Small factories and laboratories use light robot arms to load jars, rings, bearing races and turned blanks. They need a three-finger electric gripper that centres a round part, holds it from outside or from inside a bore, and doesn't mark it. It may hold a part for minutes. It must not drop the part when power fails, and after a restart it must know its opening without moving. The controls travel with the gripper, because the cell has no room for another box. A fitter should be able to change grippers without opening one.

The robot offers an ISO 9409-1-50-4-M6 flange: 63 mm face, 31.5 mm pilot, 6 mm pin and four M6 on 50 mm. The wrist behind it is up to 75 mm across. One cable brings 24 V DC, Modbus RTU over RS485, two inputs and two outputs.

The maker is a small automation firm with machining, sheet-metal work, printing and an assembly bench. Within reach it has foundries, moulders, gear cutters, heat treaters, finishers, board assemblers and component dealers.

| Target | Limit |
|---|---|
| Parts held from outside | 15 to 100 mm |
| Bores held from inside | 50 to 135 mm; to 155 mm after a hand adjustment |
| Grip | 100 N at each finger |
| Workpiece | 1.5 kg, moved at up to 1 g |
| Full stroke, free | 0.7 s |
| Repeat position of a gripped part | 0.05 mm |
| Housing, without fingers, cable and cable outlet | within a 140 mm circle |
| Flange to fingertips | 280 mm |
| Mass | 1.5 kg |
| Power | 24 W peak |
| Surroundings | indoors, IP40, 0 to 40 °C |
| Volume | 300 a year |
| Factory cost | 1,400 dollars |

## Design

**Reaching from 15 to 135 mm inside a 140 mm circle**

I start with fingertips 17 mm across. A 15 mm part puts their centres at a radius of 16 mm, and a 135 mm bore puts them at 59 mm. Three radial slides would need 43 mm of stroke. With a 30 mm carriage that makes a 73 mm rail, and the housing's radius is only 70. Long slots would also be hard to close against dust.

Swinging cranks fit. I set three upright spindles 34 mm from the centre and give each a 34 mm crank. The tip radius is then 68 cos(angle / 2). From 0 to 157 degrees the tips span 119 down to 10 mm outside and 44 up to 153 mm inside. Only round shafts then pass through the top of the housing.

For larger bores, each arm can be set 11 mm further out using a spare hole in its hub. The tips then reach 2 × 79 + 17 = 175 mm.

**One motor for three spindles**

A radial force of 100 N has its longest lever on the smallest part. At 15 mm it is 33 mm, so each spindle needs 3.3 N m and all three need 9.9. Three small servo drives could do this, but they would triple the motors, gearboxes and electronics, and the cost target rules that out. One central pinion turning three gears also keeps the tips on one circle mechanically.

The gears share the 34 mm centre distance. At module 1 I choose 15 teeth on the pinion and 53 on the gears, a ratio of 3.53. Fifteen divides by three, so the pinion meets all three gears in the same phase and they can be identical. A profile shift of +0.5 on the pinion and −0.5 on the gears strengthens the small teeth and keeps the centres. The gears turn less than half a turn, so I cut them down to sectors. That saves mass, and their end faces can serve as stops against polyurethane buffers.

A bought two-stage planetary gearbox of 25:1 brings the total to 88.3:1. At an estimated 78% efficiency the motor must give 9.9 / (88.3 × 0.78) = 0.144 N m. I take a 40 × 12 mm frameless kit rated at 0.15. The gearbox sees 3 × 3.3 / 3.53 = 2.8 N m plus mesh loss, against 3 rated. These margins are thin and rest on an estimate. A larger motor would add to a mass that is already over its limit, but below 75% efficiency it must go in.

At 5,000 rpm the fingers turn at 340 degrees a second, so 157 degrees takes 0.46 s plus run-up. Full torque at that speed would be 0.144 × 524 = 75 W, three times the supply. The fingers therefore run in fast and slow down to grip.

For power failure I consider a worm drive. At 45% efficiency and the same ratio it would ask 0.25 N m of the motor. A spring-applied brake on the motor's rear shaft costs no efficiency. Holding 100 N needs 9.9 / 88.3 = 0.112 N m even without friction, and the brake gives 0.14. It closes after each grip, so the motor can rest.

Spindle 1 turns less than once. A magnet in its end screw and a chip below it therefore give the opening at power-up. The controller also uses this angle to limit current. Near the open end the lever vanishes, and an unlimited motor could overload the finger bearings.

**What 100 N does to a spindle**

The force acts at mid-sleeve, 64 mm above the upper bearing's middle. With bearings 25 mm apart, the lower one takes 100 × 64 / 25 = 256 N and the upper one 356 N. A 6901 is good for about 1.4 kN static. If only one finger touches, it gets the whole drive and its upper bearing sees 3 × 356 N, about 1.1 kN. The tooth force mostly pushes the other way, so this stays below 1.4 kN.

At the keyway, bending is 256 N × 21 mm = 5.4 N m on about 130 mm³, or 42 MPa. Torsion of 11 MPa and a notch factor of 2.5 make that about 115 MPa, and aluminium 7075 bears some 160 for 500 million cycles. One finger alone sees 3 × 42 MPa, against a yield of 500. Spindles and arms are therefore made of it, polished. Gears and pinion are case-hardened 16MnCr5. The tips are stainless pins with silicone sleeves, which protect the part and hold it by friction. Lifting 1.5 kg at an extra 1 g takes 29 N from 300 N of grip, a friction coefficient of 0.1.

**A shell around the drive and its leads**

The gearbox hangs under a deck at the top of the body, with motor, brake and encoder below it. The motor's flanges are 51 mm across and the waist is 69.4 mm inside, which leaves 9 mm all round for leads. Below, the body flares to 124 mm, where the base holds an 82 mm controller board. The motor bridge hangs under the board and presses a thermal pad onto the base floor.

The head follows its gears. Their tip radius is 27 mm; 0.7 mm of air and a 1.8 mm wall make corners of 29.5 mm. The farthest corner lies 63.5 mm from the centre.

At 300 a year, die-casting tools don't pay. I estimate 44 dollars for a cast head housing against 25 milled. Base, body, head housing and cover are therefore 6061, turned or milled, and black anodised. This asks for pocket corners that a cutter can follow and bearing seats bored together. Walls stay at 1.8 mm for mass.

Screwing the base straight to the robot would put four M6 under the board, and the gripper would have to be opened to fit it. A separate adapter plate goes on the flange first. The closed gripper then takes three M5 on a 108 mm circle, reached beside the wrist.

**Closing it up**

The motor is built and tested as a unit with its brake and encoder, then screwed to the gearbox and hung in the body. No wire goes to a finger. The drive's leads have slack, so they can be plugged in while the body is held 80 mm above the base. Three M8 then join the two, before the head covers anything.

The gear train is assembled in the open on the upturned cover, where each sector slides in beside its buffer and is timed by it. Two guide dowels stand 10 mm out of the cover and enter before the lower bearings or the pinion do. A hub is turned until the pinion's hexagon drops over the gearbox shaft. The arms follow, and come off with two screws each.

**Against the brief**

- Parts held from outside: met, 12 to 119 mm, which leaves a little stroke for pressing.
- Bores: met, 44 to 150 mm, and 172 mm with the arms set out. Fully closed in that setting, each arm reaches over the root of the next, which is 9.5 mm high. The boss under the tip starts at 14 mm, and the slope behind it is 11.6 mm up where it crosses the root's edge, so the arms pass with 2 mm to spare.
- Grip of 100 N: to be tested. In the normal setting only 4% of motor torque is in hand at 15 mm, and that rests on an estimated efficiency. With arms set out, one M4 holds each arm and can see 100 × 52.5 / 7 = 750 N extra, so its preload must be worked out.
- Workpiece of 1.5 kg: to be tested on oily parts; dry ones need little friction.
- Stroke: to be tested; 0.46 s plus run-up.
- Repeat position of 0.05 mm: to be tested. Silicone centres poorly, and a heavy part that starts some millimetres aside can stick between two tips. The robot should approach close to centre. If that isn't enough, the sleeves must be harder.
- Parts unmarked: to be tested. The steel collar under each sleeve and the arm's boss below it stand only 0.25 mm back; if a long part touches them, both must be slimmer.
- Housing circle: met, 127 of 140 mm.
- Flange to tips: met, 248.5 of 280 mm.
- Mass: missed. I estimate 1.34 kg for what stands still and 3 × 0.13 kg for the fingers, about 1.7 kg. With the walls already at 1.8 mm I see no cheap way to shed 0.23 kg, so before production I must ask the buyer: can the robot carry that much more?
- Power of 24 W: to be tested; a 1 A limiter guards the inlet.
- IP40: to be tested; the gaps under the hubs are 0.5 mm.
- 0 to 40 °C: to be tested, with the motor warm from quick cycles.
- Robot flange and cable: the flange is met by the adapter plate. The one eight-core cable still needs an outer plug for changing grippers, which isn't in the model yet.
- Holding without power: once closed, the brake holds the drive, with 0.14 N m against 0.112. A power cut before that, bridged by the capacitors for about 30 ms, is to be tested. The silicone relaxes behind the locked brake; the grip left after minutes has to be measured, and thinner sleeves on thicker pins fitted if it fades. A trapped part is freed by taking off one arm.
- Freeing a caught hand without power: missed. A hand can't wait for an arm to come off, so the brake needs a lever that lifts it from outside, without power or tools, and springs back. The model doesn't have it, and I won't release the gripper for production without one. I still have to work out how the lever draws the brake's armature plate back by 0.2 mm, what force the springs ask, and how it passes the leads and the body's wall. Its opening must keep IP40, and how easily the fingers then push open has to be tested.
- Opening known at restart: met by the sensor on spindle 1.
- Volume: not shown. The processes need no large tools, but the hours for six grippers a week must be added up.
- Cost: not costed. The parts list must be priced against 1,400 dollars before release. The single motor, identical sectors, machined shells and bought gearbox serve it.

design.py (build123d, millimetres) builds the pieces and their assembly, and ends with product, the parts list, where each made piece names the folder of its shop programs. Its other words: bodies: what moves as one, the first standing still; joins: how the copies of a body hold; joints: a tree, each at 0 in the pose drawn; stops: copies that meet at the end of a range; couples: gears, screws, belts and cables; cables: drawn only; order: each copy with the way it comes from, and how far; show: about six seconds of the product at work; stands: false if it is held, hung or bolted down; mounted: what a wall, door or bench holds; part_of: the larger machine; yearly: how many are made in a year; spec: the ratings, loads, sizes and flows of such a product; drives: what moves each axis; tools: tool points with their payload; unit: two parts of one bought reducer or screw. Part 1 of 2:

FILE: design.py
"""Three-finger centric electric gripper: one servo motor swings three crank fingers through a pinion and three gears."""

from math import acos, asin, cos, degrees, dist, pi, radians, sin, sqrt, tan

from build123d import *


# Shop sizes
WALL = 1.8  # of base, body and head
EDGE = 0.3  # broken edges and small lead-ins
LEAD_IN = 0.5  # at bearing seats and spigots
SPIGOT_PLAY, SHELL_PLAY = 0.04, 0.2  # come off the diameter of a spigot, and of the large ones between the shells
SLIP_PLAY = 0.02  # comes off a shaft under a keyed hub
PRESS_FIT, SEAT_FIT = 0.03, 0.02  # come off the holes that dowels and bearings are pressed into
JOURNAL_FIT, FLOAT_PLAY = 0.006, 0.02  # go onto a journal under a pressed bearing (k5), and onto a hole that slips over a bearing or dowel
REAM_STOCK, REAM_SHORT = 0.2, 0.6  # of a reamed hole's pilot, across and in depth
POCKET_R, SMALL_POCKET_R = 6.5, 4.5  # inside corners of milled pockets
PITCH = {2: 0.4, 2.5: 0.45, 3: 0.5, 4: 0.7, 5: 0.8, 8: 1.25}
CLEAR = {2: 2.4, 2.5: 2.9, 3: 3.4, 4: 4.5, 5: 5.5, 6: 6.6, 8: 8.4}
DOWEL_D, DOWEL_L, DOWEL_IN = 3, 8, 4.5  # and the length that is pressed in
DOWEL_HOLE = 4  # depth of the hole that slips over a dowel

# Adapter plate: it is screwed to the robot first, and the closed gripper is screwed to it
FLANGE_PCD, FLANGE_PILOT, FLANGE_PILOT_H, FLANGE_DOWEL = 50, 31.5, 2.5, 6  # ISO 9409-1-50-4-M6
FLANGE_SINK_D, FLANGE_DOWEL_L = 13.5, 8  # for the robot's four M6, ISO 10642; and the dowel that is pressed into the plate
ADAPTER_D, ADAPTER_T, ADAPTER_ARM_W, ADAPTER_HOLLOW, ADAPTER_PLAY = 66, 5.5, 14, 27, 0.1
FOOT_R, FOOT_ANGLES, FOOT_BORE_D, FOOT_BORE_H = 54, (30, 150, 270), 9.5, 2.5  # three M5 from the robot's side, clear of its wrist
FOOT_DOWEL_R = 47

# Base
BASE_D, BASE_H = 124, 23
LIP_D, LIP_H = 122.2, 1.5  # stepped seam
BASE_FLOOR = 1.8
BOLT_R, BOLT_ANGLES, BOLT_L = 53, (90, 210, 330), 30  # M8
LUG_W, LUG_TIPS, BASE_DOWEL_R = 13, (50.5, 51.5, 51.5), 46.4  # the first lug is longer and takes the dowel
FOOT_W, FOOT_TIPS, FOOT_THREAD = 9, (52.5, 52.5, 48), 10.5  # lugs for the M5; the last is longer and takes the dowel
BOARD_SCREW_R, BOARD_RIB_W, BOARD_RIB_H = 36.5, 7, 5  # the board lies on three ribs
CABLE_Z, CABLE_D, CABLE_END = 15, 6.8, 135
CORE_D, CORE_R, CORE_ARCH = 1.2, 2, 6.5  # the eight cores, their circle in the jacket, and their bend over the plug
LOOP_STEP, LOOP_BEND = 50, 7  # the drive's leads wind down inside the body: degrees from point to point, and their last bends
ENTRY_M, ENTRY_PITCH, ENTRY_FACE, ENTRY_FACE_D = 10, 1, 61.5, 14  # M10 x 1 on a spot face
ENTRY_BOSS_AT, ENTRY_BOSS_R = 66, 12
RELIEF_D, RELIEF_TIP_D, RELIEF_L, RELIEF_THREAD = 13.5, 11, 38, 7  # its thread
PIPE_D, PIPE_L, PIPE_Y, PIPE_FACE, PIPE_FACE_D = 3, 20, 12, 60.2, 5  # status light behind the cable, on a spot face

# Body
BODY_H, WAIST_D, WAIST_Z, FLARE_R, SHOULDER_BLEND = 110, 73, 83, 100, 4
SCALLOP_R, SCALLOP_AT, SCALLOP_Z = 20, 65.5, 18.5
SKIRT_H, LOBE_TOP = 16, 39  # milled room inside the skirt and the flare
BODY_BORE, NECK_BORE, NECK_H = 87, 58, 6
NECK_SCREW_R, NECK_SCREW_SPREAD = 32.5, 22  # six M3, one each side of each post
DECK_T, DECK_SPIGOT_D, DECK_SPIGOT_H = 2, 38, 1.5  # the drive hangs under this deck, whose spigot centres the head

# Absolute angle sensor, let into the deck under the first spindle
SENSOR_BOARD, SENSOR_X, SENSOR_PLAY, SENSOR_DEPTH = (17, 16, 1, 3), -4.5, 0.2, 1.2  # length, width, thickness, corners; its middle, from the chip
SENSOR_SCREW_X, SENSOR_SCREW_Y, SENSOR_PLUG_X = -1.5, 5.5, -9.5
SENSOR_WINDOW, SENSOR_SLOT = (15, 6.5), (17, 9)  # through the deck for its plug, and through the head's floor for its chip

# Head
PIVOT_R, CORNER_R, FINGER_ANGLES = 34, 29.5, (0, 120, 240)
HEAD_H, HEAD_CHAMFER, COVER_T, COVER_CHAMFER = 42.5, 0.8, 2.5, 0.8
HEAD_FLOOR = 2
POST_R, POST_ANGLES = 36, (60, 180, 300)  # M5 cover screws
POST_W, POST_DOWEL_R, POST_THREAD = 9, 41.5, 12
GUIDE_L, GUIDE_IN = 14, 4  # the cover's two dowels, which enter before its bearings and its pinion do
COVER_BORE_D, COVER_BORE_H = 10, 7  # counterbores, depth
COVER_BOSS_D, COVER_BOSS_H, COVER_PAD_D, COVER_PAD_R = 30, 10.5, 15, 36.75
COVER_LIP_T, SEAT_LIP_D, HUB_OPENING, PINION_BOSS_D = 1.5, 20, 26, 19
SEAT_BOSS_D, SEAT_Z = 28, 7  # lower bearing above the head's underside
FINGER_BEARING = (12, 15.8, 24, 6)  # 6901: bore, inner ring, outside, width
FINGER_WAVE = (23.6, 20, 0.3, 0.6, 1.1)  # outside, bore, sheet, fitted and free height; it goes solid before a hub meets the cover
STOP_D, STOP_L, STOP_IN, STOP_R, STOP_EAR_W = 4, 16, 9, 21.5, 8  # one pin for each finger, in an ear of the cover
BUFFER_D, OVERRUN = 9, 0.4  # its polyurethane sleeve, and the degrees from the end of the swing to it

# Gears
MODULE, PRESSURE_ANGLE, BACKLASH, SHIFT = 1, 20, 0.04, 0.5  # the pinion's teeth are shifted out, and the gears' in
PINION_TEETH, PINION_W, PINION_HUB_D, PINION_FOOT = 15, 7.5, 12, 5  # its foot stands so far above the head's underside
HEX, HEX_PLAY, HEX_L, HEX_PILOT, HEX_PILOT_L = 7, 0.03, 10, 7.1, 15  # the socket in the pinion that slides over the gearbox's shaft
GEAR_TEETH, GEAR_W, GEAR_HUB_D, GEAR_HUB_L, GEAR_HUB_ROOT, GEAR_COLLAR = 53, 6, 19, 11.5, 0.5, 1
SECTOR, KEY_ANGLE = (11, 14), 90  # teeth before and after the one over the keyway, and the keyway's angle from the arm
RIM_T, SPOKE_W = 3, 3.5
GEAR_KEY, SMALL_KEY = (4, 10, 2.5, 1.8), (2, 8, 1.2, 1)  # DIN 6885 A: width, length, depth in shaft and in hub
KEYWAY_R = 0.5  # in the finger gears, against cracks in the quench
SPACER_D, SPACER_BORE = 15.5, 12.1

# Fingers
SWING, CRANK = 157, 34  # at the end of the swing the arms stand 2 apart
HUB_D, HUB_T, HUB_GAP = 32, 2.5, 0.5
HUB_NECK_D, HUB_NECK_L, SLOT_H, SHOULDER_FILLET = 25, 8, 1.5, 0.3
END_THREAD, END_GAP = 10.5, 0.3  # the end screw's washer clamps the bearing, clear of the shaft
ARM_W, ARM_T, ARM_TAIL, ARM_TAIL_R, ARM_ROUND = 15, 9.5, 16, 4.5, 2.5
ARM_RISE, ARM_KNEE, ARM_HEEL, ARM_BEND_R, ARM_BLEND_R = 40, 15, 16.5, 5, 3.2
ARM_SCREW_X, ARM_BORE_D, ARM_BORE_H = 9, 7.5, 4  # M4 in counterbores, depth
ARM_SET_OUT = 11  # for bores from 150 to 170 the arm is set so far out, where the slot and its rear screw alone hold it
BOSS_D, BOSS_Z, BOSS_TOP = 16.5, 14, 31.5
TIP_SCREW_Z, TIP_SPIGOT_D, TIP_SPIGOT_L = 19.5, 8, 4
COLLAR_T = 2
PIN_D, PIN_L, PIN_BORE, PIN_BORE_L = 11, 35, 8, 29
GROOVE_W, GROOVE_DEPTH, GROOVE_Z = 2, 0.5, 32.5  # in the pin, for a bead that keeps the sleeve on
SLEEVE_D, SLEEVE_L, SLEEVE_ROUND = 17, 38, 0.8
SLEEVE_STRETCH = 0.6

# Drive unit
GEARBOX_D, GEARBOX_L, GEARBOX_PILOT, GEARBOX_PCD, GEARBOX_RATIO = 36, 34, 22, 28, 25
GEARBOX_SHAFT, GEARBOX_PILOT_H, GEARBOX_FLANGE_T, OUTPUT_L = 10, 2, 3, 16  # its input flange takes the motor's screws from outside
STATOR_D, STATOR_BORE, STACK_L, WINDING_H, WINDING_D = 40, 25.5, 12, 3.6, (28, 37)
ROTOR_D, ROTOR_BORE, ROTOR_L, HALL_T = 24.7, 17, 16, 2.5
MOTOR_D, MOTOR_L, MOTOR_FRONT, MOTOR_SPIGOT_H = 43, 34, 4, 2
MOTOR_FLANGE_D, MOTOR_FLANGE_T, MOTOR_PCD, MOTOR_SCREW_ANGLES = 51, 4, 46, (60, 180, 300)
STACK_DEPTH, WINDING_ROOM, BOND_GAP, ROTOR_BOND_GAP = 9.5, 39, 0.05, 0.03
NOTCH_W, NOTCH_H = 10, 6.5  # for the phase leads and the Hall lead
MOTOR_BEARING, MOTOR_WAVE, MOTOR_LIP_D = (6, 8.9, 15, 5), (14.6, 11.5, 0.2, 0.8, 1.1), 11  # 696, which also carries the pinion, and its wave washer
SHIELD_T, SHIELD_SPIGOT_H, SHIELD_BOSS_D, SHIELD_BOSS_H, SHIELD_RECESS = 3, 1.5, 19, 5, 1
SHAFT_SHOULDER_D, SHAFT_COLLAR_D, SHAFT_COLLAR_T, SHAFT_LAND = 8.5, 19, 1, 2.5  # the rotor is bonded on two lands
SUN_BORE, SUN_FLAT, SUN_L, SUN_GAP = 5, 4.5, 7, 3
BRAKE_D, BRAKE_L, BRAKE_PCD, BRAKE_PILOT, BRAKE_FLANGE, BRAKE_DISC, BRAKE_ANGLES = 32, 14, 28, 22, 1.5, 2.5, (0, 120, 240)
BRAKE_GAP = 0.1  # each side of the released disc
MAGNET_D, MAGNET_T, MAGNET_STANDOFF = 4, 3, 5  # a solid disc, whose face stands 1.5 from the encoder's chip
MAGNET_SEAT_D, MAGNET_IN = 4.2, 2.5  # it is bonded into the shaft's end
BRACKET_T, BRACKET_H, BRACKET_BORE = 2, 8, 13
ENCODER_D, ENCODER_PCD, ENCODER_PLUG_X, ENCODER_PLUG_H = 22, 17.5, 7, 4

# Controller board
BOARD_D, BOARD_T, BOARD_FLAT, BOARD_HOLE = 82, 1.6, 38, 3.2
BRIDGE_AT, BRIDGE_BODY, BRIDGE_SPAN = (0, -19), (15.9, 11, 3.5), 14.2  # HSOP-36 under the board, its heat slug toward the base
THERMAL_PAD = (14, 8, 2)  # squeezed to 1.5
# JST sockets: ways, pitch, pin hole, housing beyond the end pins, depth, height, middle of the pin row, turn
SOCKETS = {
    "Supply": (8, 2, 0.75, 1.95, 4.5, 6, (-32.5, 0), 270),
    "Motor": (3, 3.96, 1.7, 1.95, 8.5, 10.9, (0, -34), 0),
    "Hall": (7, 2, 0.75, 1.95, 4.5, 6, (0, 27), 0),
    "Brake": (2, 2.5, 1, 2.45, 5.75, 7, (35, 0), 90),
    "Encoder": (6, 2, 0.75, 1.95, 4.5, 6, (16, 0), 90),
    "Sensor": (6, 1.5, 0.7, 1.5, 3.5, 4.5, (16, 16), 90),
}
SOCKET_WALL, SOCKET_FLOOR, PLUG_GRIP, PLUG_TIGHT = 0.5, 1.5, 2.5, 0.04

# Worked out from the sizes above
HEAD_Z = BASE_H + BODY_H
COVER_Z = HEAD_Z + HEAD_H
HUB_Z = COVER_Z + COVER_T + HUB_GAP + HUB_T
ARM_Z = HUB_Z - SLOT_H
TIP_Z = ARM_Z + BOSS_TOP + COLLAR_T + SLEEVE_L
SPINDLE_D, _, SEAT_D, SEAT_W = FINGER_BEARING
SEAT_TOP, POST_TOP = SEAT_Z + SEAT_W, HEAD_H - COVER_BOSS_H
LOWER_Z, UPPER_Z = HEAD_Z + SEAT_Z, HEAD_Z + POST_TOP
SPACER_L = POST_TOP - SEAT_TOP - GEAR_HUB_L
GEAR_Z, TEETH_Z = UPPER_Z - GEAR_HUB_L, GEAR_HUB_L - GEAR_COLLAR - GEAR_W
GEAR_RATIO, GEAR_STEP = GEAR_TEETH / PINION_TEETH, 360 / GEAR_TEETH
SECTOR_START, SECTOR_END = -(SECTOR[0] + 0.5) * GEAR_STEP, (SECTOR[1] + 0.5) * GEAR_STEP
BUFFER_SPAN = degrees(asin(BUFFER_D / 2 / STOP_R))
STOP_ANGLE = KEY_ANGLE + SECTOR_END + SWING + OVERRUN + BUFFER_SPAN - 360
TRAVEL = (STOP_ANGLE + BUFFER_SPAN - KEY_ANGLE - SECTOR_START, SWING + OVERRUN)  # from buffer to buffer
PINION_Z = HEAD_Z + PINION_FOOT
PINION_TURN = (180 - KEY_ANGLE) % GEAR_STEP * GEAR_RATIO + 180 / PINION_TEETH  # a tooth gap takes each gear's nearest tooth
SPINDLE_SHOULDER, SPINDLE_L = HUB_Z - UPPER_Z - SEAT_W, HUB_Z - LOWER_Z - END_GAP
GEAR_KEY_Z = GEAR_Z + GEAR_HUB_L / 2
DRIVE_Z, SENSOR_Z = HEAD_Z - DECK_T, HEAD_Z - SENSOR_DEPTH
MOTOR_Z = DRIVE_Z - GEARBOX_L
STATOR_Z, SHIELD_Z = MOTOR_Z - STACK_DEPTH, MOTOR_Z - MOTOR_L
ROTOR_Z = STATOR_Z - (STACK_L + ROTOR_L) / 2
SHAFT_D, _, MOTOR_SEAT_D, MOTOR_SEAT_W = MOTOR_BEARING
JOURNAL_R, SHOULDER_R = (SHAFT_D + JOURNAL_FIT) / 2, SHAFT_SHOULDER_D / 2
FRONT_Z, REAR_Z = MOTOR_Z - MOTOR_FRONT, SHIELD_Z + SHIELD_BOSS_H - MOTOR_SEAT_W
BRAKE_Z = SHIELD_Z - SHIELD_T + SHIELD_RECESS
BRAKE_KEY_Z = BRAKE_Z - BRAKE_FLANGE - SMALL_KEY[1] / 2
BRACKET_Z = BRAKE_Z - BRAKE_L
SHAFT_Z = BRACKET_Z - MAGNET_STANDOFF
SHAFT_L = MOTOR_Z + SUN_GAP + SUN_L - SHAFT_Z
ENCODER_Z = BRACKET_Z - BRACKET_H
RECESS_D, RECESS_H = BASE_D - 2 * WALL, FLANGE_PILOT_H + ADAPTER_T
FLOOR_Z = RECESS_H + BASE_FLOOR
BOARD_Z = FLOOR_Z + BOARD_RIB_H
PIPE_Z = BOARD_Z + BOARD_T + PIPE_D / 2
FLARE_CENTRE = (WAIST_D / 2 + FLARE_R, WAIST_Z)

UP, DOWN = (Align.CENTER, Align.CENTER, Align.MIN), (Align.CENTER, Align.CENTER, Align.MAX)
CENTRE = [(0, 0)]
FLIP, UPRIGHT = Rot(180, 0, 0), Rot(0, 90, 0)
ENTRY_PLACE, PIPE_PLACE = Location((-ENTRY_FACE, 0, CABLE_Z), (0, -90, 0)), Location((-PIPE_FACE, PIPE_Y, PIPE_Z), (0, -90, 0))


def around(radius, *angles):
    return [(radius * cos(radians(a)), radius * sin(radians(a))) for a in angles]


DIAGONALS = (45, 135, 225, 315)
PIVOTS, POSTS, BOLTS = around(PIVOT_R, *FINGER_ANGLES), around(POST_R, *POST_ANGLES), around(BOLT_R, *BOLT_ANGLES)
FLANGE_HOLES, BOARD_SCREWS = around(FLANGE_PCD / 2, *DIAGONALS), around(BOARD_SCREW_R, *BOLT_ANGLES)
FEET, FOOT_DOWEL, FLANGE_PIN = around(FOOT_R, *FOOT_ANGLES), around(FOOT_DOWEL_R, FOOT_ANGLES[2]), around(FLANGE_PCD / 2, 0)
NECK_SCREWS = around(NECK_SCREW_R, *[a + side * NECK_SCREW_SPREAD for a in POST_ANGLES for side in (-1, 1)])
BASE_DOWEL, NECK_DOWEL = around(BASE_DOWEL_R, BOLT_ANGLES[0]), around(NECK_SCREW_R + DOWEL_D / 2, POST_ANGLES[1])
COVER_DOWELS = around(POST_DOWEL_R, *POST_ANGLES[:2])
STOPS = [(x + dx, y + dy) for (x, y), (dx, dy) in zip(PIVOTS, around(STOP_R, *[a + STOP_ANGLE for a in FINGER_ANGLES]))]
SENSOR_SCREWS = [(SENSOR_SCREW_X, side * SENSOR_SCREW_Y) for side in (-1, 1)]
SENSOR_TAPS = [(PIVOT_R + x, y) for x, y in SENSOR_SCREWS]
GEARBOX_SCREWS, MOTOR_SCREWS = around(GEARBOX_PCD / 2, *DIAGONALS), around(MOTOR_PCD / 2, *MOTOR_SCREW_ANGLES)
BRAKE_SCREWS, ENCODER_SCREWS = around(BRAKE_PCD / 2, *BRAKE_ANGLES), around(ENCODER_PCD / 2, 90, 270)
ARM_SCREWS, SPARE_HOLE = [(-ARM_SCREW_X, 0), (ARM_SCREW_X, 0)], [(ARM_SET_OUT - ARM_SCREW_X, 0)]


# Features that many pieces share

def drill(spots, d, start, end):
    """Upright holes from one height to another."""
    with Locations(*[(x, y, (start + end) / 2) for x, y in spots]):
        Cylinder(d / 2, abs(end - start), mode=Mode.SUBTRACT)


def tap(spots, d, start, end):
    """Blind tapped holes; the drill goes two pitches deeper than the thread."""
    drill(spots, d, start, end)
    drill(spots, d - PITCH[d], start, end + 2 * PITCH[d] * (1 if end > start else -1))


def ream(spots, d, start, end):
    """Blind reamed holes; the drill goes a little deeper than the reamer."""
    drill(spots, d, start, end)
    drill(spots, round(d - REAM_STOCK, 1), start, end + REAM_SHORT * (1 if end > start else -1))


def lead_in(spots, d, z, way, size=EDGE):
    """Chamfers the mouths of holes that run up (1) or down (-1) from z."""
    with Locations(*[Location((x, y, z), (90 - 90 * way, 0, 0)) for x, y in spots]):
        Cone(d / 2 + size, d / 2, size, align=UP, mode=Mode.SUBTRACT)


def chamfered(corners):
    """The points of a half section from its corners (r, z) or (r, z, chamfer)."""
    points = []
    for before, (r, z, *size), after in zip([corners[-1], *corners], corners, [*corners[1:], corners[0]]):
        steps = [(n, size[0] / dist((r, z), n[:2])) for n in (before, after)] if size else [(before, 0)]
        points += [(r + (n[0] - r) * t, z + (n[1] - z) * t) for n, t in steps]
    return points


def turn(corners):
    """Adds a half section, revolved about z."""
    with BuildSketch(Plane.XZ) as section:
        with BuildLine():
            Polyline(*chamfered(corners), close=True)
        make_face()
    revolve(section.sketch, Axis.Z)


def round_corners(plan, radius=POCKET_R):
    """Rounds every corner of a pocket's plan for the cutter."""
    way = lambda edge, v: edge.tangent_at(0 if (edge @ 0 - Vector(v)).length < 1e-4 else 1)
    ways = lambda v: [way(e, v) for e in plan.edges() if any((e @ t - Vector(v)).length < 1e-4 for t in (0, 1))]
    for corner in [v for v in plan.vertices() if len(w := ways(v)) == 2 and w[0].cross(w[1]).length > 0.01]:
        fillet(plan.vertices().sort_by_distance(corner)[0], radius)


def keyway(key, shaft_d, z, angle=0):
    """Cuts a closed keyway in a shaft, at an angle from its +x side and with its middle at z."""
    width, length, depth, _ = key
    with BuildSketch(Plane.YZ.rotated((0, 0, angle)).offset(shaft_d / 2 - depth)) as slot:
        with Locations((0, z)):
            SlotOverall(length, width, rotation=90)
    extrude(slot.sketch, amount=width, mode=Mode.SUBTRACT)


def hub_keyway(key, bore, start, end, corner=0):
    with BuildSketch(Plane.XY.offset(start)) as slot:
        Rectangle(bore / 2 + key[3], key[0], align=(Align.MIN, Align.CENTER))
        if corner:
            fillet(slot.vertices().group_by(Axis.X)[-1], corner)
    extrude(slot.sketch, amount=end - start, mode=Mode.SUBTRACT)


# Adapter plate, base and body

def adapter_plan():
    """A disc with three arms, whose ends centre the base by its skirt."""
    with BuildSketch() as plan:
        with PolarLocations(0, 3, FOOT_ANGLES[0]):
            Rectangle(BASE_D / 2, ADAPTER_ARM_W, align=(Align.MIN, Align.CENTER))
        Circle(ADAPTER_D / 2)
        fillet([v for v in plan.vertices() if abs(Vector(v).length - ADAPTER_D / 2) < 0.01 and abs(v.Y) > 0.01], POCKET_R)
        Circle((RECESS_D - ADAPTER_PLAY) / 2, mode=Mode.INTERSECT)
    return plan.sketch


def make_adapter_plate():
    pilot = (FLANGE_PILOT - SLIP_PLAY) / 2
    with BuildPart() as plate:
        extrude(adapter_plan(), amount=ADAPTER_T)
        chamfer(plate.edges().group_by(Axis.Z)[-1], LEAD_IN)
        turn([(0, 0), (pilot, 0), (pilot, -FLANGE_PILOT_H, EDGE), (0, -FLANGE_PILOT_H)])
        drill(CENTRE, ADAPTER_HOLLOW, -FLANGE_PILOT_H, ADAPTER_T)
        drill(FLANGE_HOLES, CLEAR[6], 0, ADAPTER_T)
        lead_in(FLANGE_HOLES, CLEAR[6], ADAPTER_T, -1, (FLANGE_SINK_D - CLEAR[6]) / 2)
        drill(FLANGE_PIN, FLANGE_DOWEL - PRESS_FIT, 0, ADAPTER_T)
        drill(FEET, CLEAR[5], 0, ADAPTER_T)
        drill(FEET, FOOT_BORE_D, 0, FOOT_BORE_H)
        drill(FOOT_DOWEL, DOWEL_D - PRESS_FIT, 0, ADAPTER_T)
    return plate.part


def lug_room(base=False, ribs=False):
    """The plan of the room round the three screw lugs: in the body's skirt, in the base, and between the ribs on its floor."""
    lugs = [(angle, tip, LUG_W) for angle, tip in zip(BOLT_ANGLES, LUG_TIPS)]
    lugs += [(angle, tip, FOOT_W) for angle, tip in zip(FOOT_ANGLES, FOOT_TIPS) if base]
    lugs += [(angle, BOARD_SCREW_R, BOARD_RIB_W) for angle in BOLT_ANGLES if ribs]
    with BuildSketch() as room:
        Circle(BASE_D / 2 - WALL)
        for angle, tip, width in lugs:
            with PolarLocations(tip + BASE_D / 4, 1, angle):
                SlotCenterToCenter(BASE_D / 2, width, mode=Mode.SUBTRACT)
        if base:
            with Locations((-ENTRY_BOSS_AT, 0)):
                Circle(ENTRY_BOSS_R, mode=Mode.SUBTRACT)
        round_corners(room)
    return room.sketch


BASE_TOP = BASE_H + LIP_H
BASE_SECTION = [(0, 0), (BASE_D / 2, 0, 2 * LEAD_IN), (BASE_D / 2, BASE_H, EDGE), ((LIP_D - SHELL_PLAY) / 2, BASE_H),
                ((LIP_D - SHELL_PLAY) / 2, BASE_TOP, EDGE), (0, BASE_TOP)]


def make_base():
    with BuildPart() as base:
        turn(BASE_SECTION)
        extrude(Pos(Z=BOARD_Z) * lug_room(base=True), amount=BASE_TOP, dir=(0, 0, 1), mode=Mode.SUBTRACT)
        extrude(Pos(Z=FLOOR_Z) * lug_room(base=True, ribs=True), amount=BOARD_RIB_H, dir=(0, 0, 1), mode=Mode.SUBTRACT)
        drill(CENTRE, RECESS_D, 0, RECESS_H)
        lead_in(CENTRE, RECESS_D, 0, 1)
        tap(FEET, 5, RECESS_H, RECESS_H + FOOT_THREAD)
        ream(FOOT_DOWEL, DOWEL_D + FLOAT_PLAY, RECESS_H, RECESS_H + DOWEL_HOLE)
        drill(BOLTS, 8, BASE_TOP, RECESS_H)
        drill(BOARD_SCREWS, 3, BOARD_Z, RECESS_H)
        ream(BASE_DOWEL, DOWEL_D - PRESS_FIT, BASE_TOP, BASE_TOP - DOWEL_IN)
        for place, face, hole in ((ENTRY_PLACE, ENTRY_FACE_D, ENTRY_M), (PIPE_PLACE, PIPE_FACE_D, PIPE_D)):
            with Locations(place):
                Cylinder(face / 2, WALL, align=UP, mode=Mode.SUBTRACT)
                Cylinder(hole / 2, ENTRY_BOSS_R, align=DOWN, mode=Mode.SUBTRACT)
    return base.part


def flare_r(z, wall=0):
    """Radius of the body's flare at a height, outside or one wall further in."""
    return FLARE_CENTRE[0] - sqrt((FLARE_R + wall) ** 2 - (z - WAIST_Z) ** 2)


def flare_z(r, wall=0):
    return WAIST_Z - sqrt((FLARE_R + wall) ** 2 - (FLARE_CENTRE[0] - r) ** 2)


def flare_room(z):
    """The plan of the room inside the flare, round the backs of the three scallops."""
    with BuildSketch() as room:
        Circle(flare_r(z, WALL))
        with PolarLocations(SCALLOP_AT, 3, BOLT_ANGLES[0]):
            Circle(SCALLOP_R + WALL, mode=Mode.SUBTRACT)
        round_corners(room)
    return room.sketch


def sensor_plan(play=0):
    with BuildSketch() as plan:
        with Locations((SENSOR_X, 0)):
            RectangleRounded(SENSOR_BOARD[0] + 2 * play, SENSOR_BOARD[1] + 2 * play, SENSOR_BOARD[3] + play)
    return plan.sketch


def sensor_opening(sizes, x=0):
    with BuildSketch() as opening:
        with Locations((PIVOT_R + x, 0)):
            SlotOverall(*sizes, rotation=90)
    return opening.sketch


BAND_H = flare_z(BASE_D / 2 - SHOULDER_BLEND, SHOULDER_BLEND)
FLARE_FOOT = WAIST_Z - (WAIST_Z - BAND_H) * FLARE_R / (FLARE_R + SHOULDER_BLEND)
BODY_OUTSIDE = [(BASE_D / 2 - EDGE, 0), (BASE_D / 2, EDGE), (BASE_D / 2, BAND_H), (flare_r(FLARE_FOOT), FLARE_FOOT), (flare_r(BODY_H), BODY_H)]
BODY_INSIDE = [(LIP_D / 2, 0), (LIP_D / 2, LIP_H), (BODY_BORE / 2, LIP_H), (BODY_BORE / 2, flare_z(BODY_BORE / 2, WALL)),
               (WAIST_D / 2 - WALL, WAIST_Z), (WAIST_D / 2 - WALL, BODY_H - NECK_H), (NECK_BORE / 2, BODY_H - NECK_H), (NECK_BORE / 2, BODY_H - DECK_T)]
DECK_TOP, DECK_SPIGOT_R = BODY_H + DECK_SPIGOT_H, (DECK_SPIGOT_D - SPIGOT_PLAY) / 2
DECK_SECTION = [(GEARBOX_PILOT / 2 + EDGE, BODY_H - DECK_T), (GEARBOX_PILOT / 2, BODY_H - DECK_T + EDGE), (GEARBOX_PILOT / 2, DECK_TOP),
                (DECK_SPIGOT_R - EDGE, DECK_TOP), (DECK_SPIGOT_R, DECK_TOP - EDGE), (DECK_SPIGOT_R, BODY_H)]


def make_body():
    with BuildPart() as body:
        with BuildSketch(Plane.XZ):
            with BuildLine():
                Polyline(*BODY_INSIDE[3::-1], *BODY_OUTSIDE[:3])
                RadiusArc(*BODY_OUTSIDE[2:4], -SHOULDER_BLEND)
                RadiusArc(*BODY_OUTSIDE[3:], FLARE_R)
                Polyline(*BODY_INSIDE[4:], *DECK_SECTION, BODY_OUTSIDE[4])
                RadiusArc(*BODY_INSIDE[3:5], FLARE_R + WALL)
            make_face()
        revolve(axis=Axis.Z)
        drill(around(SCALLOP_AT, *BOLT_ANGLES), 2 * SCALLOP_R, SCALLOP_Z, WAIST_Z)
        extrude(Pos(Z=LIP_H) * lug_room(), amount=SKIRT_H - LIP_H, dir=(0, 0, 1), mode=Mode.SUBTRACT)
        levels = [SKIRT_H + (LOBE_TOP - SKIRT_H) * k / 6 for k in range(7)]
        loft([Pos(Z=z) * flare_room(z).face() for z in levels], mode=Mode.SUBTRACT)
        drill(BOLTS, CLEAR[8], LIP_H, SCALLOP_Z)
        ream(BASE_DOWEL, DOWEL_D + FLOAT_PLAY, LIP_H, LIP_H + DOWEL_HOLE)
        drill(NECK_SCREWS, 3, BODY_H, BODY_H - NECK_H)
        ream(NECK_DOWEL, DOWEL_D - PRESS_FIT, BODY_H, BODY_H - DOWEL_IN)
        drill(GEARBOX_SCREWS, CLEAR[3], DECK_TOP, BODY_H - DECK_T)
        extrude(Pos(PIVOT_R, 0, BODY_H) * sensor_plan(SENSOR_PLAY), amount=SENSOR_DEPTH, dir=(0, 0, -1), mode=Mode.SUBTRACT)
        extrude(Pos(Z=BODY_H) * sensor_opening(SENSOR_WINDOW, SENSOR_PLUG_X), amount=DECK_T, dir=(0, 0, -1), mode=Mode.SUBTRACT)
        drill(SENSOR_TAPS, 2, BODY_H, BODY_H - NECK_H)
    return body.part


# Head

def head_plan(radius):
    with BuildSketch() as plan:
        RegularPolygon(PIVOT_R, 3)
        offset(amount=radius)
    return plan.sketch


def head_room(posts=False, seats=False):
    """The plan of the room in the head: at the top, between the posts, and between the bearing seats."""
    with BuildSketch() as room:
        add(head_plan(CORNER_R - WALL))
        if posts:
            with PolarLocations(POST_R + CORNER_R / 2, 3, POST_ANGLES[0]):
                SlotCenterToCenter(CORNER_R, POST_W, mode=Mode.SUBTRACT)
        if seats:
            with Locations(*PIVOTS):
                Circle(SEAT_BOSS_D / 2, mode=Mode.SUBTRACT)
        round_corners(room)
    return room.sketch


GUIDE_HOLE = GUIDE_L - GUIDE_IN + LEAD_IN


def make_head_housing():
    with BuildPart() as head:
        extrude(head_plan(CORNER_R), amount=HEAD_H)
        chamfer(head.edges().filter_by(Axis.Z, reverse=True), HEAD_CHAMFER)
        for z, room in ((POST_TOP, head_room()), (SEAT_TOP, head_room(posts=True)), (HEAD_FLOOR, head_room(posts=True, seats=True))):
            extrude(Pos(Z=z) * room, amount=HEAD_H, dir=(0, 0, 1), mode=Mode.SUBTRACT)
        drill(PIVOTS, SEAT_D + FLOAT_PLAY, SEAT_TOP, SEAT_Z - FINGER_WAVE[3])
        drill(PIVOTS, SEAT_LIP_D, SEAT_TOP, HEAD_FLOOR)
        lead_in(PIVOTS, SEAT_D, SEAT_TOP, -1)
        drill(CENTRE, DECK_SPIGOT_D, 0, HEAD_FLOOR)
        lead_in(CENTRE, DECK_SPIGOT_D, 0, 1)
        extrude(sensor_opening(SENSOR_SLOT), amount=HEAD_FLOOR, mode=Mode.SUBTRACT)
        drill(NECK_SCREWS, CLEAR[3], 0, HEAD_FLOOR)
        tap(POSTS, 5, POST_TOP, POST_TOP - POST_THREAD)
        ream(COVER_DOWELS, DOWEL_D + FLOAT_PLAY, POST_TOP, POST_TOP - GUIDE_HOLE)
        lead_in(COVER_DOWELS, DOWEL_D + FLOAT_PLAY, POST_TOP, -1, LEAD_IN)
        ream(NECK_DOWEL, DOWEL_D + FLOAT_PLAY, 0, DOWEL_HOLE)
    return head.part


def cover_bosses():
    """Three bearing bosses, each with the ear for its stop pin; the pinion's boss; three screw pads."""
    with BuildSketch() as bosses:
        for pivot, angle in zip(PIVOTS, FINGER_ANGLES):
            with Locations(Location(pivot, angle + STOP_ANGLE)):
                Circle(COVER_BOSS_D / 2)
                with Locations((STOP_R / 2, 0)):
                    SlotCenterToCenter(STOP_R, STOP_EAR_W)
        round_corners(bosses, SMALL_POCKET_R)
        Circle(PINION_BOSS_D / 2)
        with PolarLocations(COVER_PAD_R, 3, POST_ANGLES[0]):
            Circle(COVER_PAD_D / 2)
    return bosses.sketch


def make_head_cover():
    with BuildPart() as cover:
        extrude(head_plan(CORNER_R), amount=COVER_T)
        chamfer(cover.edges().group_by(Axis.Z)[-1], COVER_CHAMFER)
        extrude(cover_bosses(), amount=-COVER_BOSS_H)
        drill(PIVOTS, SEAT_D - SEAT_FIT, -COVER_BOSS_H, SEAT_W - COVER_BOSS_H)
        lead_in(PIVOTS, SEAT_D, -COVER_BOSS_H, 1, LEAD_IN)
        drill(PIVOTS, SEAT_LIP_D, -COVER_BOSS_H, COVER_T)
        drill(PIVOTS, HUB_OPENING, COVER_T, SEAT_W + COVER_LIP_T - COVER_BOSS_H)
        drill(POSTS, CLEAR[5], COVER_T, -COVER_BOSS_H)
        drill(POSTS, COVER_BORE_D, COVER_T, COVER_T - COVER_BORE_H)
        ream(COVER_DOWELS, DOWEL_D - PRESS_FIT, -COVER_BOSS_H, GUIDE_IN - COVER_BOSS_H)
        ream(STOPS, STOP_D - PRESS_FIT, -COVER_BOSS_H, STOP_IN - COVER_BOSS_H)
        drill(CENTRE, MOTOR_SEAT_D + FLOAT_PLAY, -COVER_BOSS_H, MOTOR_SEAT_W - COVER_BOSS_H)
        lead_in(CENTRE, MOTOR_SEAT_D, -COVER_BOSS_H, 1)
        drill(CENTRE, MOTOR_LIP_D, -COVER_BOSS_H, 0)
    return cover.part


# Gears

def gear_plan(teeth, shift):
    """Involute teeth, the first on +x."""
    pitch = MODULE * teeth / 2
    base, root, tip = pitch * cos(radians(PRESSURE_ANGLE)), pitch + (shift - 1.25) * MODULE, pitch + (shift + 1) * MODULE
    thickness = MODULE * (pi / 2 + 2 * shift * tan(radians(PRESSURE_ANGLE))) - BACKLASH
    involute = lambda r: tan(acos(base / r)) - acos(base / r)
    half = lambda r: degrees(thickness / (2 * pitch) + involute(pitch) - involute(max(r, base)))
    foot = root + 0.3 * MODULE
    radii = [foot, *[max(foot, base) + (tip - max(foot, base)) * k / 4 for k in range(1, 5)]]
    heel, step = half(foot) + degrees(0.25 * MODULE / root), 360 / teeth
    with BuildSketch() as plan:
        with BuildLine():
            for angle in (k * step for k in range(teeth)):
                for side in (-1, 1):
                    flank = Spline(*[around(r, angle + side * half(r))[0] for r in radii])
                    TangentArc(flank @ 0, *around(root, angle + side * heel), tangent=-(flank % 0))
                ThreePointArc(*around(tip, angle - half(tip), angle, angle + half(tip)))
                ThreePointArc(*around(root, angle + heel, angle + step / 2, angle + step - heel))
        make_face()
    return plan.sketch


GEAR_TIP_R, PINION_TIP_R = MODULE * (GEAR_TEETH / 2 + 1 - SHIFT), MODULE * (PINION_TEETH / 2 + 1 + SHIFT)
WEB_R, RIM_R = GEAR_HUB_D / 2 + GEAR_HUB_ROOT, GEAR_TIP_R - 2.25 * MODULE - RIM_T
GEAR_SECTION = [(0, 0), (GEAR_HUB_D / 2, 0, EDGE), (GEAR_HUB_D / 2, TEETH_Z), (GEAR_TIP_R, TEETH_Z), (GEAR_TIP_R, TEETH_Z + GEAR_W, LEAD_IN),
                (GEAR_HUB_D / 2, TEETH_Z + GEAR_W), (GEAR_HUB_D / 2 - GEAR_COLLAR, GEAR_HUB_L), (0, GEAR_HUB_L)]


def gear_gap():
    """The half of the wheel that never meets the pinion. Its two radial faces are what meets the buffer."""
    with BuildSketch() as gap:
        Polygon((0, 0), *around(2 * GEAR_TIP_R, SECTOR_END, 150, 210, SECTOR_START), align=None)
        Circle(WEB_R, mode=Mode.SUBTRACT)
        fillet([v for v in gap.vertices() if Vector(v).length < GEAR_TIP_R], SMALL_POCKET_R)
    return gap.sketch


def gear_windows():
    """Two arc windows between three spokes."""
    radius, width, middle = (WEB_R + RIM_R) / 2, RIM_R - WEB_R, (SECTOR_START + SECTOR_END) / 2
    outer, inner = (degrees(asin((width / 2 + spoke) / radius)) for spoke in (SPOKE_W, SPOKE_W / 2))
    with BuildSketch() as windows:
        for start, end in ((SECTOR_START + outer, middle - inner), (middle + inner, SECTOR_END - outer)):
            SlotArc(Edge.make_circle(radius, start_angle=start, end_angle=end), width)
    return windows.sketch


def tooth_gaps(teeth, shift):
    with BuildSketch() as gaps:
        Circle(MODULE * (teeth / 2 + 3))
        add(gear_plan(teeth, shift), mode=Mode.SUBTRACT)
    return gaps.sketch


def make_finger_gear():
    with BuildPart() as gear:
        turn(GEAR_SECTION)
        fillet(gear.edges().sort_by_distance((0, 0, TEETH_Z)).filter_by(GeomType.CIRCLE)[0], GEAR_HUB_ROOT)
        for plan in (gear_gap(), gear_windows(), tooth_gaps(GEAR_TEETH, -SHIFT)):
            extrude(plan, amount=GEAR_HUB_L, dir=(0, 0, 1), mode=Mode.SUBTRACT)
        drill(CENTRE, SPINDLE_D, 0, GEAR_HUB_L)
        lead_in(CENTRE, SPINDLE_D, GEAR_HUB_L, -1)
        hub_keyway(GEAR_KEY, SPINDLE_D, 0, GEAR_HUB_L, KEYWAY_R)
    return gear.part


PINION_JOURNAL = UPPER_Z - PINION_Z
PINION_TOP = PINION_JOURNAL - LEAD_IN
PINION_BOTTOM, PINION_L = PINION_TOP - PINION_W, PINION_JOURNAL + MOTOR_SEAT_W
PINION_SECTION = [(0, 0), (PINION_HUB_D / 2, 0, EDGE), (PINION_HUB_D / 2, PINION_BOTTOM), (PINION_TIP_R, PINION_BOTTOM, 2 * LEAD_IN), (PINION_TIP_R, PINION_TOP),
                  (SHOULDER_R, PINION_TOP), (SHOULDER_R, PINION_JOURNAL), (JOURNAL_R, PINION_JOURNAL), (JOURNAL_R, PINION_L, EDGE), (0, PINION_L)]


def make_pinion():
    """Cut on its own shaft, which hangs in the cover's bearing and takes only the torque from the gearbox."""
    with BuildPart() as pinion:
        turn(PINION_SECTION)
        extrude(tooth_gaps(PINION_TEETH, SHIFT), amount=PINION_L, dir=(0, 0, 1), mode=Mode.SUBTRACT)
        drill(CENTRE, HEX_PILOT, 0, HEX_PILOT_L)
        lead_in(CENTRE, HEX_PILOT, 0, 1, 2 * LEAD_IN)
        with BuildSketch():
            RegularPolygon(HEX / 2, 6, major_radius=False)
        extrude(amount=HEX_L, mode=Mode.SUBTRACT)
    return pinion.part


# Fingers

SPINDLE_SECTION = [(0, 0), (HUB_D / 2, 0, EDGE), (HUB_D / 2, -HUB_T), (HUB_NECK_D / 2, -HUB_T), (HUB_NECK_D / 2, -HUB_NECK_L),
                   (SPACER_D / 2, -HUB_NECK_L), (SPACER_D / 2, -SPINDLE_SHOULDER), ((SPINDLE_D + JOURNAL_FIT) / 2, -SPINDLE_SHOULDER),
                   ((SPINDLE_D + JOURNAL_FIT) / 2, -SPINDLE_SHOULDER - SEAT_W), ((SPINDLE_D - SLIP_PLAY) / 2, -SPINDLE_SHOULDER - SEAT_W - 1),
                   ((SPINDLE_D - SLIP_PLAY) / 2, -SPINDLE_L, LEAD_IN), (0, -SPINDLE_L)]


def make_spindle():
    with BuildPart() as spindle:
        turn(SPINDLE_SECTION)
        fillet(spindle.edges().sort_by_distance((0, 0, -SPINDLE_SHOULDER))[0], SHOULDER_FILLET)
        Box(HUB_D + 2, ARM_W, SLOT_H, align=DOWN, mode=Mode.SUBTRACT)
        drill(ARM_SCREWS, 4, 0, -SPINDLE_SHOULDER)
        tap(SPARE_HOLE, 4, -SLOT_H, -SPINDLE_SHOULDER)
        tap(CENTRE, 5, -SPINDLE_L, END_THREAD - SPINDLE_L)
        keyway(GEAR_KEY, SPINDLE_D, GEAR_KEY_Z - HUB_Z, KEY_ANGLE)
    return spindle.part


def make_spacer():
    with BuildPart() as spacer:
        Cylinder(SPACER_D / 2, SPACER_L, align=UP)
        drill(CENTRE, SPACER_BORE, 0, SPACER_L)
        lead_in(CENTRE, SPACER_BORE, SPACER_L, -1)
    return spacer.part


def arm_plan():
    with BuildSketch() as plan:
        with Locations((-ARM_TAIL, 0)):
            Rectangle(ARM_TAIL + CRANK, ARM_W - SPIGOT_PLAY, align=(Align.MIN, Align.CENTER))
        fillet(plan.vertices().group_by(Axis.X)[0], ARM_TAIL_R)
    return plan.sketch


def arm_top():
    """The arm before its underside is cut away: root, ramp and boss on one floor."""
    ramp_top = ARM_T + (CRANK - ARM_KNEE) * tan(radians(ARM_RISE))
    with BuildPart() as top:
        with BuildSketch(Plane.XZ) as side:
            Polygon((-ARM_TAIL - 1, 0), (CRANK, 0), (CRANK, ramp_top), (ARM_KNEE, ARM_T), (-ARM_TAIL - 1, ARM_T), align=None)
            fillet(side.vertices().sort_by_distance((ARM_KNEE, ARM_T, 0))[0], ARM_BEND_R)
        extrude(amount=ARM_W, both=True)
        extrude(arm_plan(), amount=BOSS_TOP, mode=Mode.INTERSECT)
        rim = [e for e in top.edges() if min(v.Z for v in e.vertices()) > ARM_T / 2 and e.center().X < CRANK - 1]
        fillet([e for e in rim if e.center().X < 1 - ARM_TAIL or abs(e.center().Y) > 1], ARM_ROUND)
        with Locations((CRANK, 0, 0)):
            Cylinder(BOSS_D / 2, BOSS_TOP, align=UP)
        on_boss = [e for e in top.edges() if all(abs(dist(((e @ t).X, (e @ t).Y), (CRANK, 0)) - BOSS_D / 2) < 0.01 for t in (0, 0.5, 1))]
        fillet([e for e in on_boss if 0.1 < (e @ 0.5).Z < BOSS_TOP - 0.1 and (e @ 0.5).X < CRANK], ARM_BLEND_R)
    return top.part


def arm_underside():
    """Side view of what is cut away under ramp and boss."""
    shoulder, far = ARM_HEEL + BOSS_Z / tan(radians(ARM_RISE)), CRANK + BOSS_D
    with BuildSketch() as side:
        Polygon((0, -1), (far, -1), (far, BOSS_Z), (shoulder, BOSS_Z), (ARM_HEEL, 0), (0, 0), align=None)
        fillet([side.vertices().sort_by_distance(p)[0] for p in ((shoulder, BOSS_Z, 0), (ARM_HEEL, 0, 0))], ARM_BEND_R)
    return side.sketch


def make_crank_arm():
    with BuildPart() as arm:
        add(arm_top())
        extrude(Plane.XZ * arm_underside(), amount=BOSS_D, both=True, mode=Mode.SUBTRACT)
        drill(ARM_SCREWS + [(CRANK, 0)], CLEAR[4], 0, BOSS_TOP)
        drill(ARM_SCREWS, ARM_BORE_D, ARM_T, ARM_T - ARM_BORE_H)
        drill([(CRANK, 0)], ARM_BORE_D, 0, TIP_SCREW_Z)
        drill([(CRANK, 0)], TIP_SPIGOT_D, BOSS_TOP, BOSS_TOP - TIP_SPIGOT_L - LEAD_IN)
        lead_in([(CRANK, 0)], TIP_SPIGOT_D, BOSS_TOP, -1, LEAD_IN)
    return arm.part


PIN_TOP = COLLAR_T + PIN_L
PIN_SECTION = [(0, -TIP_SPIGOT_L), ((TIP_SPIGOT_D - SPIGOT_PLAY) / 2, -TIP_SPIGOT_L, EDGE), ((TIP_SPIGOT_D - SPIGOT_PLAY) / 2, 0),
               (BOSS_D / 2, 0), (BOSS_D / 2, COLLAR_T), (PIN_D / 2, COLLAR_T), (PIN_D / 2, PIN_TOP, LEAD_IN), (0, PIN_TOP)]


def make_fingertip_pin():
    with BuildPart() as pin:
        turn(PIN_SECTION)
        with BuildSketch(Plane.XY.offset(COLLAR_T + GROOVE_Z)):
            Circle(BOSS_D / 2)
            Circle(PIN_D / 2 - GROOVE_DEPTH, mode=Mode.SUBTRACT)
        extrude(amount=GROOVE_W / 2, both=True, mode=Mode.SUBTRACT)
        drill(CENTRE, 4, -TIP_SPIGOT_L, PIN_TOP)
        drill(CENTRE, PIN_BORE, PIN_TOP, PIN_TOP - PIN_BORE_L)  # open to the thread, so that the sleeve goes on without trapping air
    return pin.part


def make_sleeve():
    with BuildPart() as sleeve:
        Cylinder(SLEEVE_D / 2, SLEEVE_L, align=UP)
        fillet(sleeve.edges().sort_by(Axis.Z)[-1], SLEEVE_ROUND)
        drill(CENTRE, PIN_D - SLEEVE_STRETCH, 0, PIN_L)
        lead_in(CENTRE, PIN_D - SLEEVE_STRETCH, 0, 1, LEAD_IN)
        with Locations((0, 0, GROOVE_Z)):
            Torus((PIN_D - SLEEVE_STRETCH + GROOVE_W) / 2 - GROOVE_DEPTH, GROOVE_W / 2)
    return sleeve.part


# Motor

FLOAT_R = (MOTOR_SEAT_D + FLOAT_PLAY) / 2
MOTOR_OUTSIDE = [((GEARBOX_PILOT - SPIGOT_PLAY) / 2, MOTOR_SPIGOT_H, EDGE), ((GEARBOX_PILOT - SPIGOT_PLAY) / 2, 0), (MOTOR_FLANGE_D / 2, 0, EDGE),
                 (MOTOR_FLANGE_D / 2, -MOTOR_FLANGE_T), (MOTOR_D / 2, -MOTOR_FLANGE_T), (MOTOR_D / 2, MOTOR_FLANGE_T - MOTOR_L),
                 (MOTOR_FLANGE_D / 2, MOTOR_FLANGE_T - MOTOR_L), (MOTOR_FLANGE_D / 2, -MOTOR_L, EDGE)]
MOTOR_INSIDE = [((STATOR_D + BOND_GAP) / 2, -MOTOR_L, EDGE), ((STATOR_D + BOND_GAP) / 2, -STACK_DEPTH), (WINDING_ROOM / 2, -STACK_DEPTH),
                (WINDING_ROOM / 2, -MOTOR_FRONT), (FLOAT_R, -MOTOR_FRONT, EDGE), (FLOAT_R, MOTOR_SEAT_W - MOTOR_FRONT),
                (MOTOR_LIP_D / 2, MOTOR_SEAT_W - MOTOR_FRONT), (MOTOR_LIP_D / 2, MOTOR_SPIGOT_H)]


def make_motor_housing():
    with BuildPart() as housing:
        turn(MOTOR_OUTSIDE + MOTOR_INSIDE)
        drill(MOTOR_SCREWS, 2.5, 0, -MOTOR_L)
        with Locations((0, 0, -MOTOR_L)):
            Box(NOTCH_W, MOTOR_FLANGE_D, NOTCH_H, align=UP, mode=Mode.SUBTRACT)
    return housing.part


SHIELD_SEAT = SHIELD_BOSS_H - MOTOR_SEAT_W - MOTOR_WAVE[3]

SHIELD_OUTSIDE = [(SHIELD_BOSS_D / 2, SHIELD_BOSS_H, EDGE), (SHIELD_BOSS_D / 2, SHIELD_SPIGOT_H), (STATOR_D / 2, SHIELD_SPIGOT_H, EDGE),
                  (STATOR_D / 2, 0), (MOTOR_FLANGE_D / 2, 0, EDGE), (MOTOR_FLANGE_D / 2, -SHIELD_T, EDGE)]
SHIELD_INSIDE = [(BRAKE_D / 2, -SHIELD_T, EDGE), (BRAKE_D / 2, SHIELD_RECESS - SHIELD_T), (MOTOR_LIP_D / 2, SHIELD_RECESS - SHIELD_T),
                 (MOTOR_LIP_D / 2, SHIELD_SEAT), (FLOAT_R, SHIELD_SEAT), (FLOAT_R, SHIELD_BOSS_H, EDGE)]


def make_end_shield():
    with BuildPart() as shield:
        turn(SHIELD_OUTSIDE + SHIELD_INSIDE)
        drill(MOTOR_SCREWS, CLEAR[2.5], 0, -SHIELD_T)
        drill(BRAKE_SCREWS, 2, -SHIELD_T, SHIELD_SPIGOT_H)
    return shield.part


CUP_R, SEAT_R, SUN_R = MAGNET_SEAT_D / 2, (ROTOR_BORE - ROTOR_BOND_GAP) / 2, (SUN_BORE - SLIP_PLAY) / 2
SLIP_R, COLLAR_R = (SHAFT_D - SLIP_PLAY) / 2, SHAFT_COLLAR_D / 2
REAR, RING, FRONT, NECK = (z - SHAFT_Z for z in (REAR_Z, ROTOR_Z, FRONT_Z, MOTOR_Z + MOTOR_SPIGOT_H))
SHAFT_SECTION = [(0, MAGNET_IN), (CUP_R, MAGNET_IN), (CUP_R, 0, EDGE), (SLIP_R, 0, EDGE), (SLIP_R, REAR - 1), (JOURNAL_R, REAR),
                 (JOURNAL_R, REAR + MOTOR_SEAT_W), (SHOULDER_R, REAR + MOTOR_SEAT_W), (SHOULDER_R, RING), (SEAT_R, RING, EDGE),
                 (SEAT_R, RING + SHAFT_LAND), (SHOULDER_R, RING + SHAFT_LAND), (SHOULDER_R, RING + ROTOR_L - SHAFT_LAND), (SEAT_R, RING + ROTOR_L - SHAFT_LAND),
                 (SEAT_R, RING + ROTOR_L), (COLLAR_R, RING + ROTOR_L), (COLLAR_R, RING + ROTOR_L + SHAFT_COLLAR_T),
                 (SHOULDER_R, RING + ROTOR_L + SHAFT_COLLAR_T), (SHOULDER_R, FRONT), (JOURNAL_R, FRONT), (JOURNAL_R, NECK, 0.2),
                 (SUN_R, NECK), (SUN_R, SHAFT_L, EDGE), (0, SHAFT_L)]


def make_rotor_shaft():
    with BuildPart() as shaft:
        turn(SHAFT_SECTION)
        keyway(SMALL_KEY, SHAFT_D, BRAKE_KEY_Z - SHAFT_Z)
        with Locations((SUN_FLAT - SUN_BORE / 2 - SLIP_PLAY, 0, SHAFT_L)):
            Box(SUN_BORE, SUN_BORE, SUN_L + LEAD_IN, align=(Align.MIN, Align.CENTER, Align.MAX), mode=Mode.SUBTRACT)
    return shaft.part


BRACKET_OUTSIDE = [(ENCODER_D / 2, -BRACKET_H, EDGE), (ENCODER_D / 2, -BRACKET_T), (BRAKE_D / 2, -BRACKET_T, EDGE), (BRAKE_D / 2, 0),
                   ((BRAKE_PILOT - SPIGOT_PLAY) / 2, 0), ((BRAKE_PILOT - SPIGOT_PLAY) / 2, 1, EDGE)]
BRACKET_INSIDE = [(BRACKET_BORE / 2, 1), (BRACKET_BORE / 2, -BRACKET_H)]


def make_encoder_bracket():
    with BuildPart() as bracket:
        turn(BRACKET_OUTSIDE + BRACKET_INSIDE)
        drill(BRAKE_SCREWS, CLEAR[2], 0, -BRACKET_T)
        tap(ENCODER_SCREWS, 2, -BRACKET_H, -BRACKET_T - 1)
    return bracket.part


# Controller

def socket_place(name):
    (x, y), angle = SOCKETS[name][6:]
    return Location((x, y, 0), (0, 0, angle))


def socket_pins(name):
    ways, pitch = SOCKETS[name][:2]
    return [((k - (ways - 1) / 2) * pitch, 0) for k in range(ways)]


def make_controller_board():
    with BuildPart() as board:
        with BuildSketch():
            Circle(BOARD_D / 2)
            with Locations((-BOARD_FLAT, 0)):
                Rectangle(BOARD_D, BOARD_D, align=(Align.MAX, Align.CENTER), mode=Mode.SUBTRACT)
        extrude(amount=BOARD_T)
        drill(BOARD_SCREWS, BOARD_HOLE, 0, BOARD_T)
        for name, sizes in SOCKETS.items():
            drill([tuple((socket_place(name) * Pos(*pin)).position)[:2] for pin in socket_pins(name)], sizes[2], 0, BOARD_T)
    return board.part


# Bought parts

def plug_nose(name, tight=0):
    ways, pitch, _, beyond, depth = SOCKETS[name][:5]
    with BuildSketch() as nose:
        Rectangle((ways - 1) * pitch + 2 * (beyond - SOCKET_WALL) + tight, depth - 2 * SOCKET_WALL + tight)
        Rectangle(pitch, depth / 2, align=(Align.CENTER, Align.MIN))  # key
    return nose.sketch


def make_socket(name):
    ways, pitch, hole, beyond, depth, height = SOCKETS[name][:6]
    with BuildPart() as socket:
        Box((ways - 1) * pitch + 2 * beyond, depth, height, align=UP)
        extrude(Pos(Z=SOCKET_FLOOR) * plug_nose(name), amount=height, mode=Mode.SUBTRACT)
        with Locations(*socket_pins(name)):
            Cylinder(hole / 2 - 0.05, 2 * BOARD_T, align=DOWN)
    return socket.part


def make_plug(name):
    ways, pitch, _, beyond, depth, height = SOCKETS[name][:6]
    with BuildPart() as plug:
        extrude(Pos(Z=SOCKET_FLOOR) * plug_nose(name, PLUG_TIGHT), amount=height - SOCKET_FLOOR)
        chamfer(plug.edges().group_by(Axis.Z)[0], 0.2)
        with Locations((0, 0, height)):
            Box((ways - 1) * pitch + 2 * beyond, depth - SOCKET_WALL, PLUG_GRIP, align=UP)
        drill(socket_pins(name), 0.7 * pitch, height + 1, height + PLUG_GRIP)
    return plug.part


def make_gearbox_case():
    pilot, flange = (GEARBOX_PILOT - SLIP_PLAY) / 2, GEARBOX_FLANGE_T - GEARBOX_L
    with BuildPart() as case:
        turn([(GEARBOX_SHAFT / 2 + 0.05, GEARBOX_PILOT_H), (pilot, GEARBOX_PILOT_H, EDGE), (pilot, 0), (GEARBOX_D / 2, 0, LEAD_IN), (GEARBOX_D / 2, flange),
              (MOTOR_FLANGE_D / 2, flange, EDGE), (MOTOR_FLANGE_D / 2, -GEARBOX_L, EDGE), (GEARBOX_PILOT / 2, -GEARBOX_L, EDGE),
              (GEARBOX_PILOT / 2, 2.5 - GEARBOX_L), (5.05, 2.5 - GEARBOX_L), (5.05, -18.5), (15, -18.5), (15, -10.95), (GEARBOX_SHAFT / 2 + 0.05, -10.95)])
        drill(GEARBOX_SCREWS, 3, 0, -7)
        drill(MOTOR_SCREWS, CLEAR[2.5], -GEARBOX_L, flange)
    return case.part


def make_gearbox_output():
    shoulder = GEARBOX_PILOT_H + 1
    with BuildPart() as output:
        turn([(0, shoulder), (GEARBOX_SHAFT / 2, shoulder), (GEARBOX_SHAFT / 2, OUTPUT_L, 2), (0, OUTPUT_L)])
        with BuildSketch():
            RegularPolygon((HEX - HEX_PLAY) / 2, 6, major_radius=False)
        extrude(amount=OUTPUT_L, mode=Mode.INTERSECT)
        turn([(0, -18), (14.5, -18), (14.5, -11), (GEARBOX_SHAFT / 2, -11), (GEARBOX_SHAFT / 2, shoulder), (0, shoulder)])
    return output.part


def make_gearbox_sun():
    with BuildPart() as sun:
        Cylinder(5, 12.5, align=UP)
        with BuildSketch():
            Circle(SUN_BORE / 2)
            with Locations((SUN_FLAT - SUN_BORE / 2, 0)):
                Rectangle(SUN_BORE, SUN_BORE, align=(Align.MIN, Align.CENTER), mode=Mode.SUBTRACT)
        extrude(amount=SUN_L + 1, mode=Mode.SUBTRACT)
    return sun.part


LEAD_R, LEAD_PITCH = sum(WINDING_D) / 4, 3


def make_stator_stack():
    with BuildPart() as stack:
        Cylinder(STATOR_D / 2, STACK_L, align=DOWN)
        drill(CENTRE, STATOR_BORE, 0, -STACK_L)
        with PolarLocations(STATOR_BORE / 2, 12):
            Box(2.4, 1.2, STACK_L, align=DOWN, mode=Mode.SUBTRACT)
    return stack.part


def make_stator_windings():
    inner, outer = (d / 2 for d in WINDING_D)
    with BuildPart() as windings:
        for start, end in ((0, WINDING_H), (-STACK_L, -STACK_L - WINDING_H)):
            turn([(inner, start), (outer, start), (outer, end, 1), (inner, end, 1)])
            with Locations((0, 0, end)):
                with PolarLocations(LEAD_R, 12, 15):
                    Box(outer - inner + 2, 0.8, 1.5 * WINDING_H, mode=Mode.SUBTRACT)
    return windings.part


def make_hall_board():
    with BuildPart() as board:
        with BuildSketch():
            Circle(WINDING_D[1] / 2)
            Circle(STATOR_BORE / 2 + 0.4, mode=Mode.SUBTRACT)
            Rectangle(STATOR_D, STATOR_D, align=(Align.CENTER, Align.MIN), mode=Mode.SUBTRACT)
        extrude(amount=-HALL_T)
        with PolarLocations(STATOR_BORE / 2 + 0.65, 3, 253, 51):
            Box(0.9, 2.8, WINDING_H - 0.2, align=UP)
    return board.part


def make_rotor_ring():
    with BuildPart() as rotor:
        Cylinder(ROTOR_D / 2, ROTOR_L, align=UP)
        drill(CENTRE, ROTOR_BORE, 0, ROTOR_L)
        lead_in(CENTRE, ROTOR_BORE, ROTOR_L, -1)
        with PolarLocations(ROTOR_D / 2, 14):
            Box(4.2, 0.5, ROTOR_L, align=UP, mode=Mode.SUBTRACT)
    return rotor.part
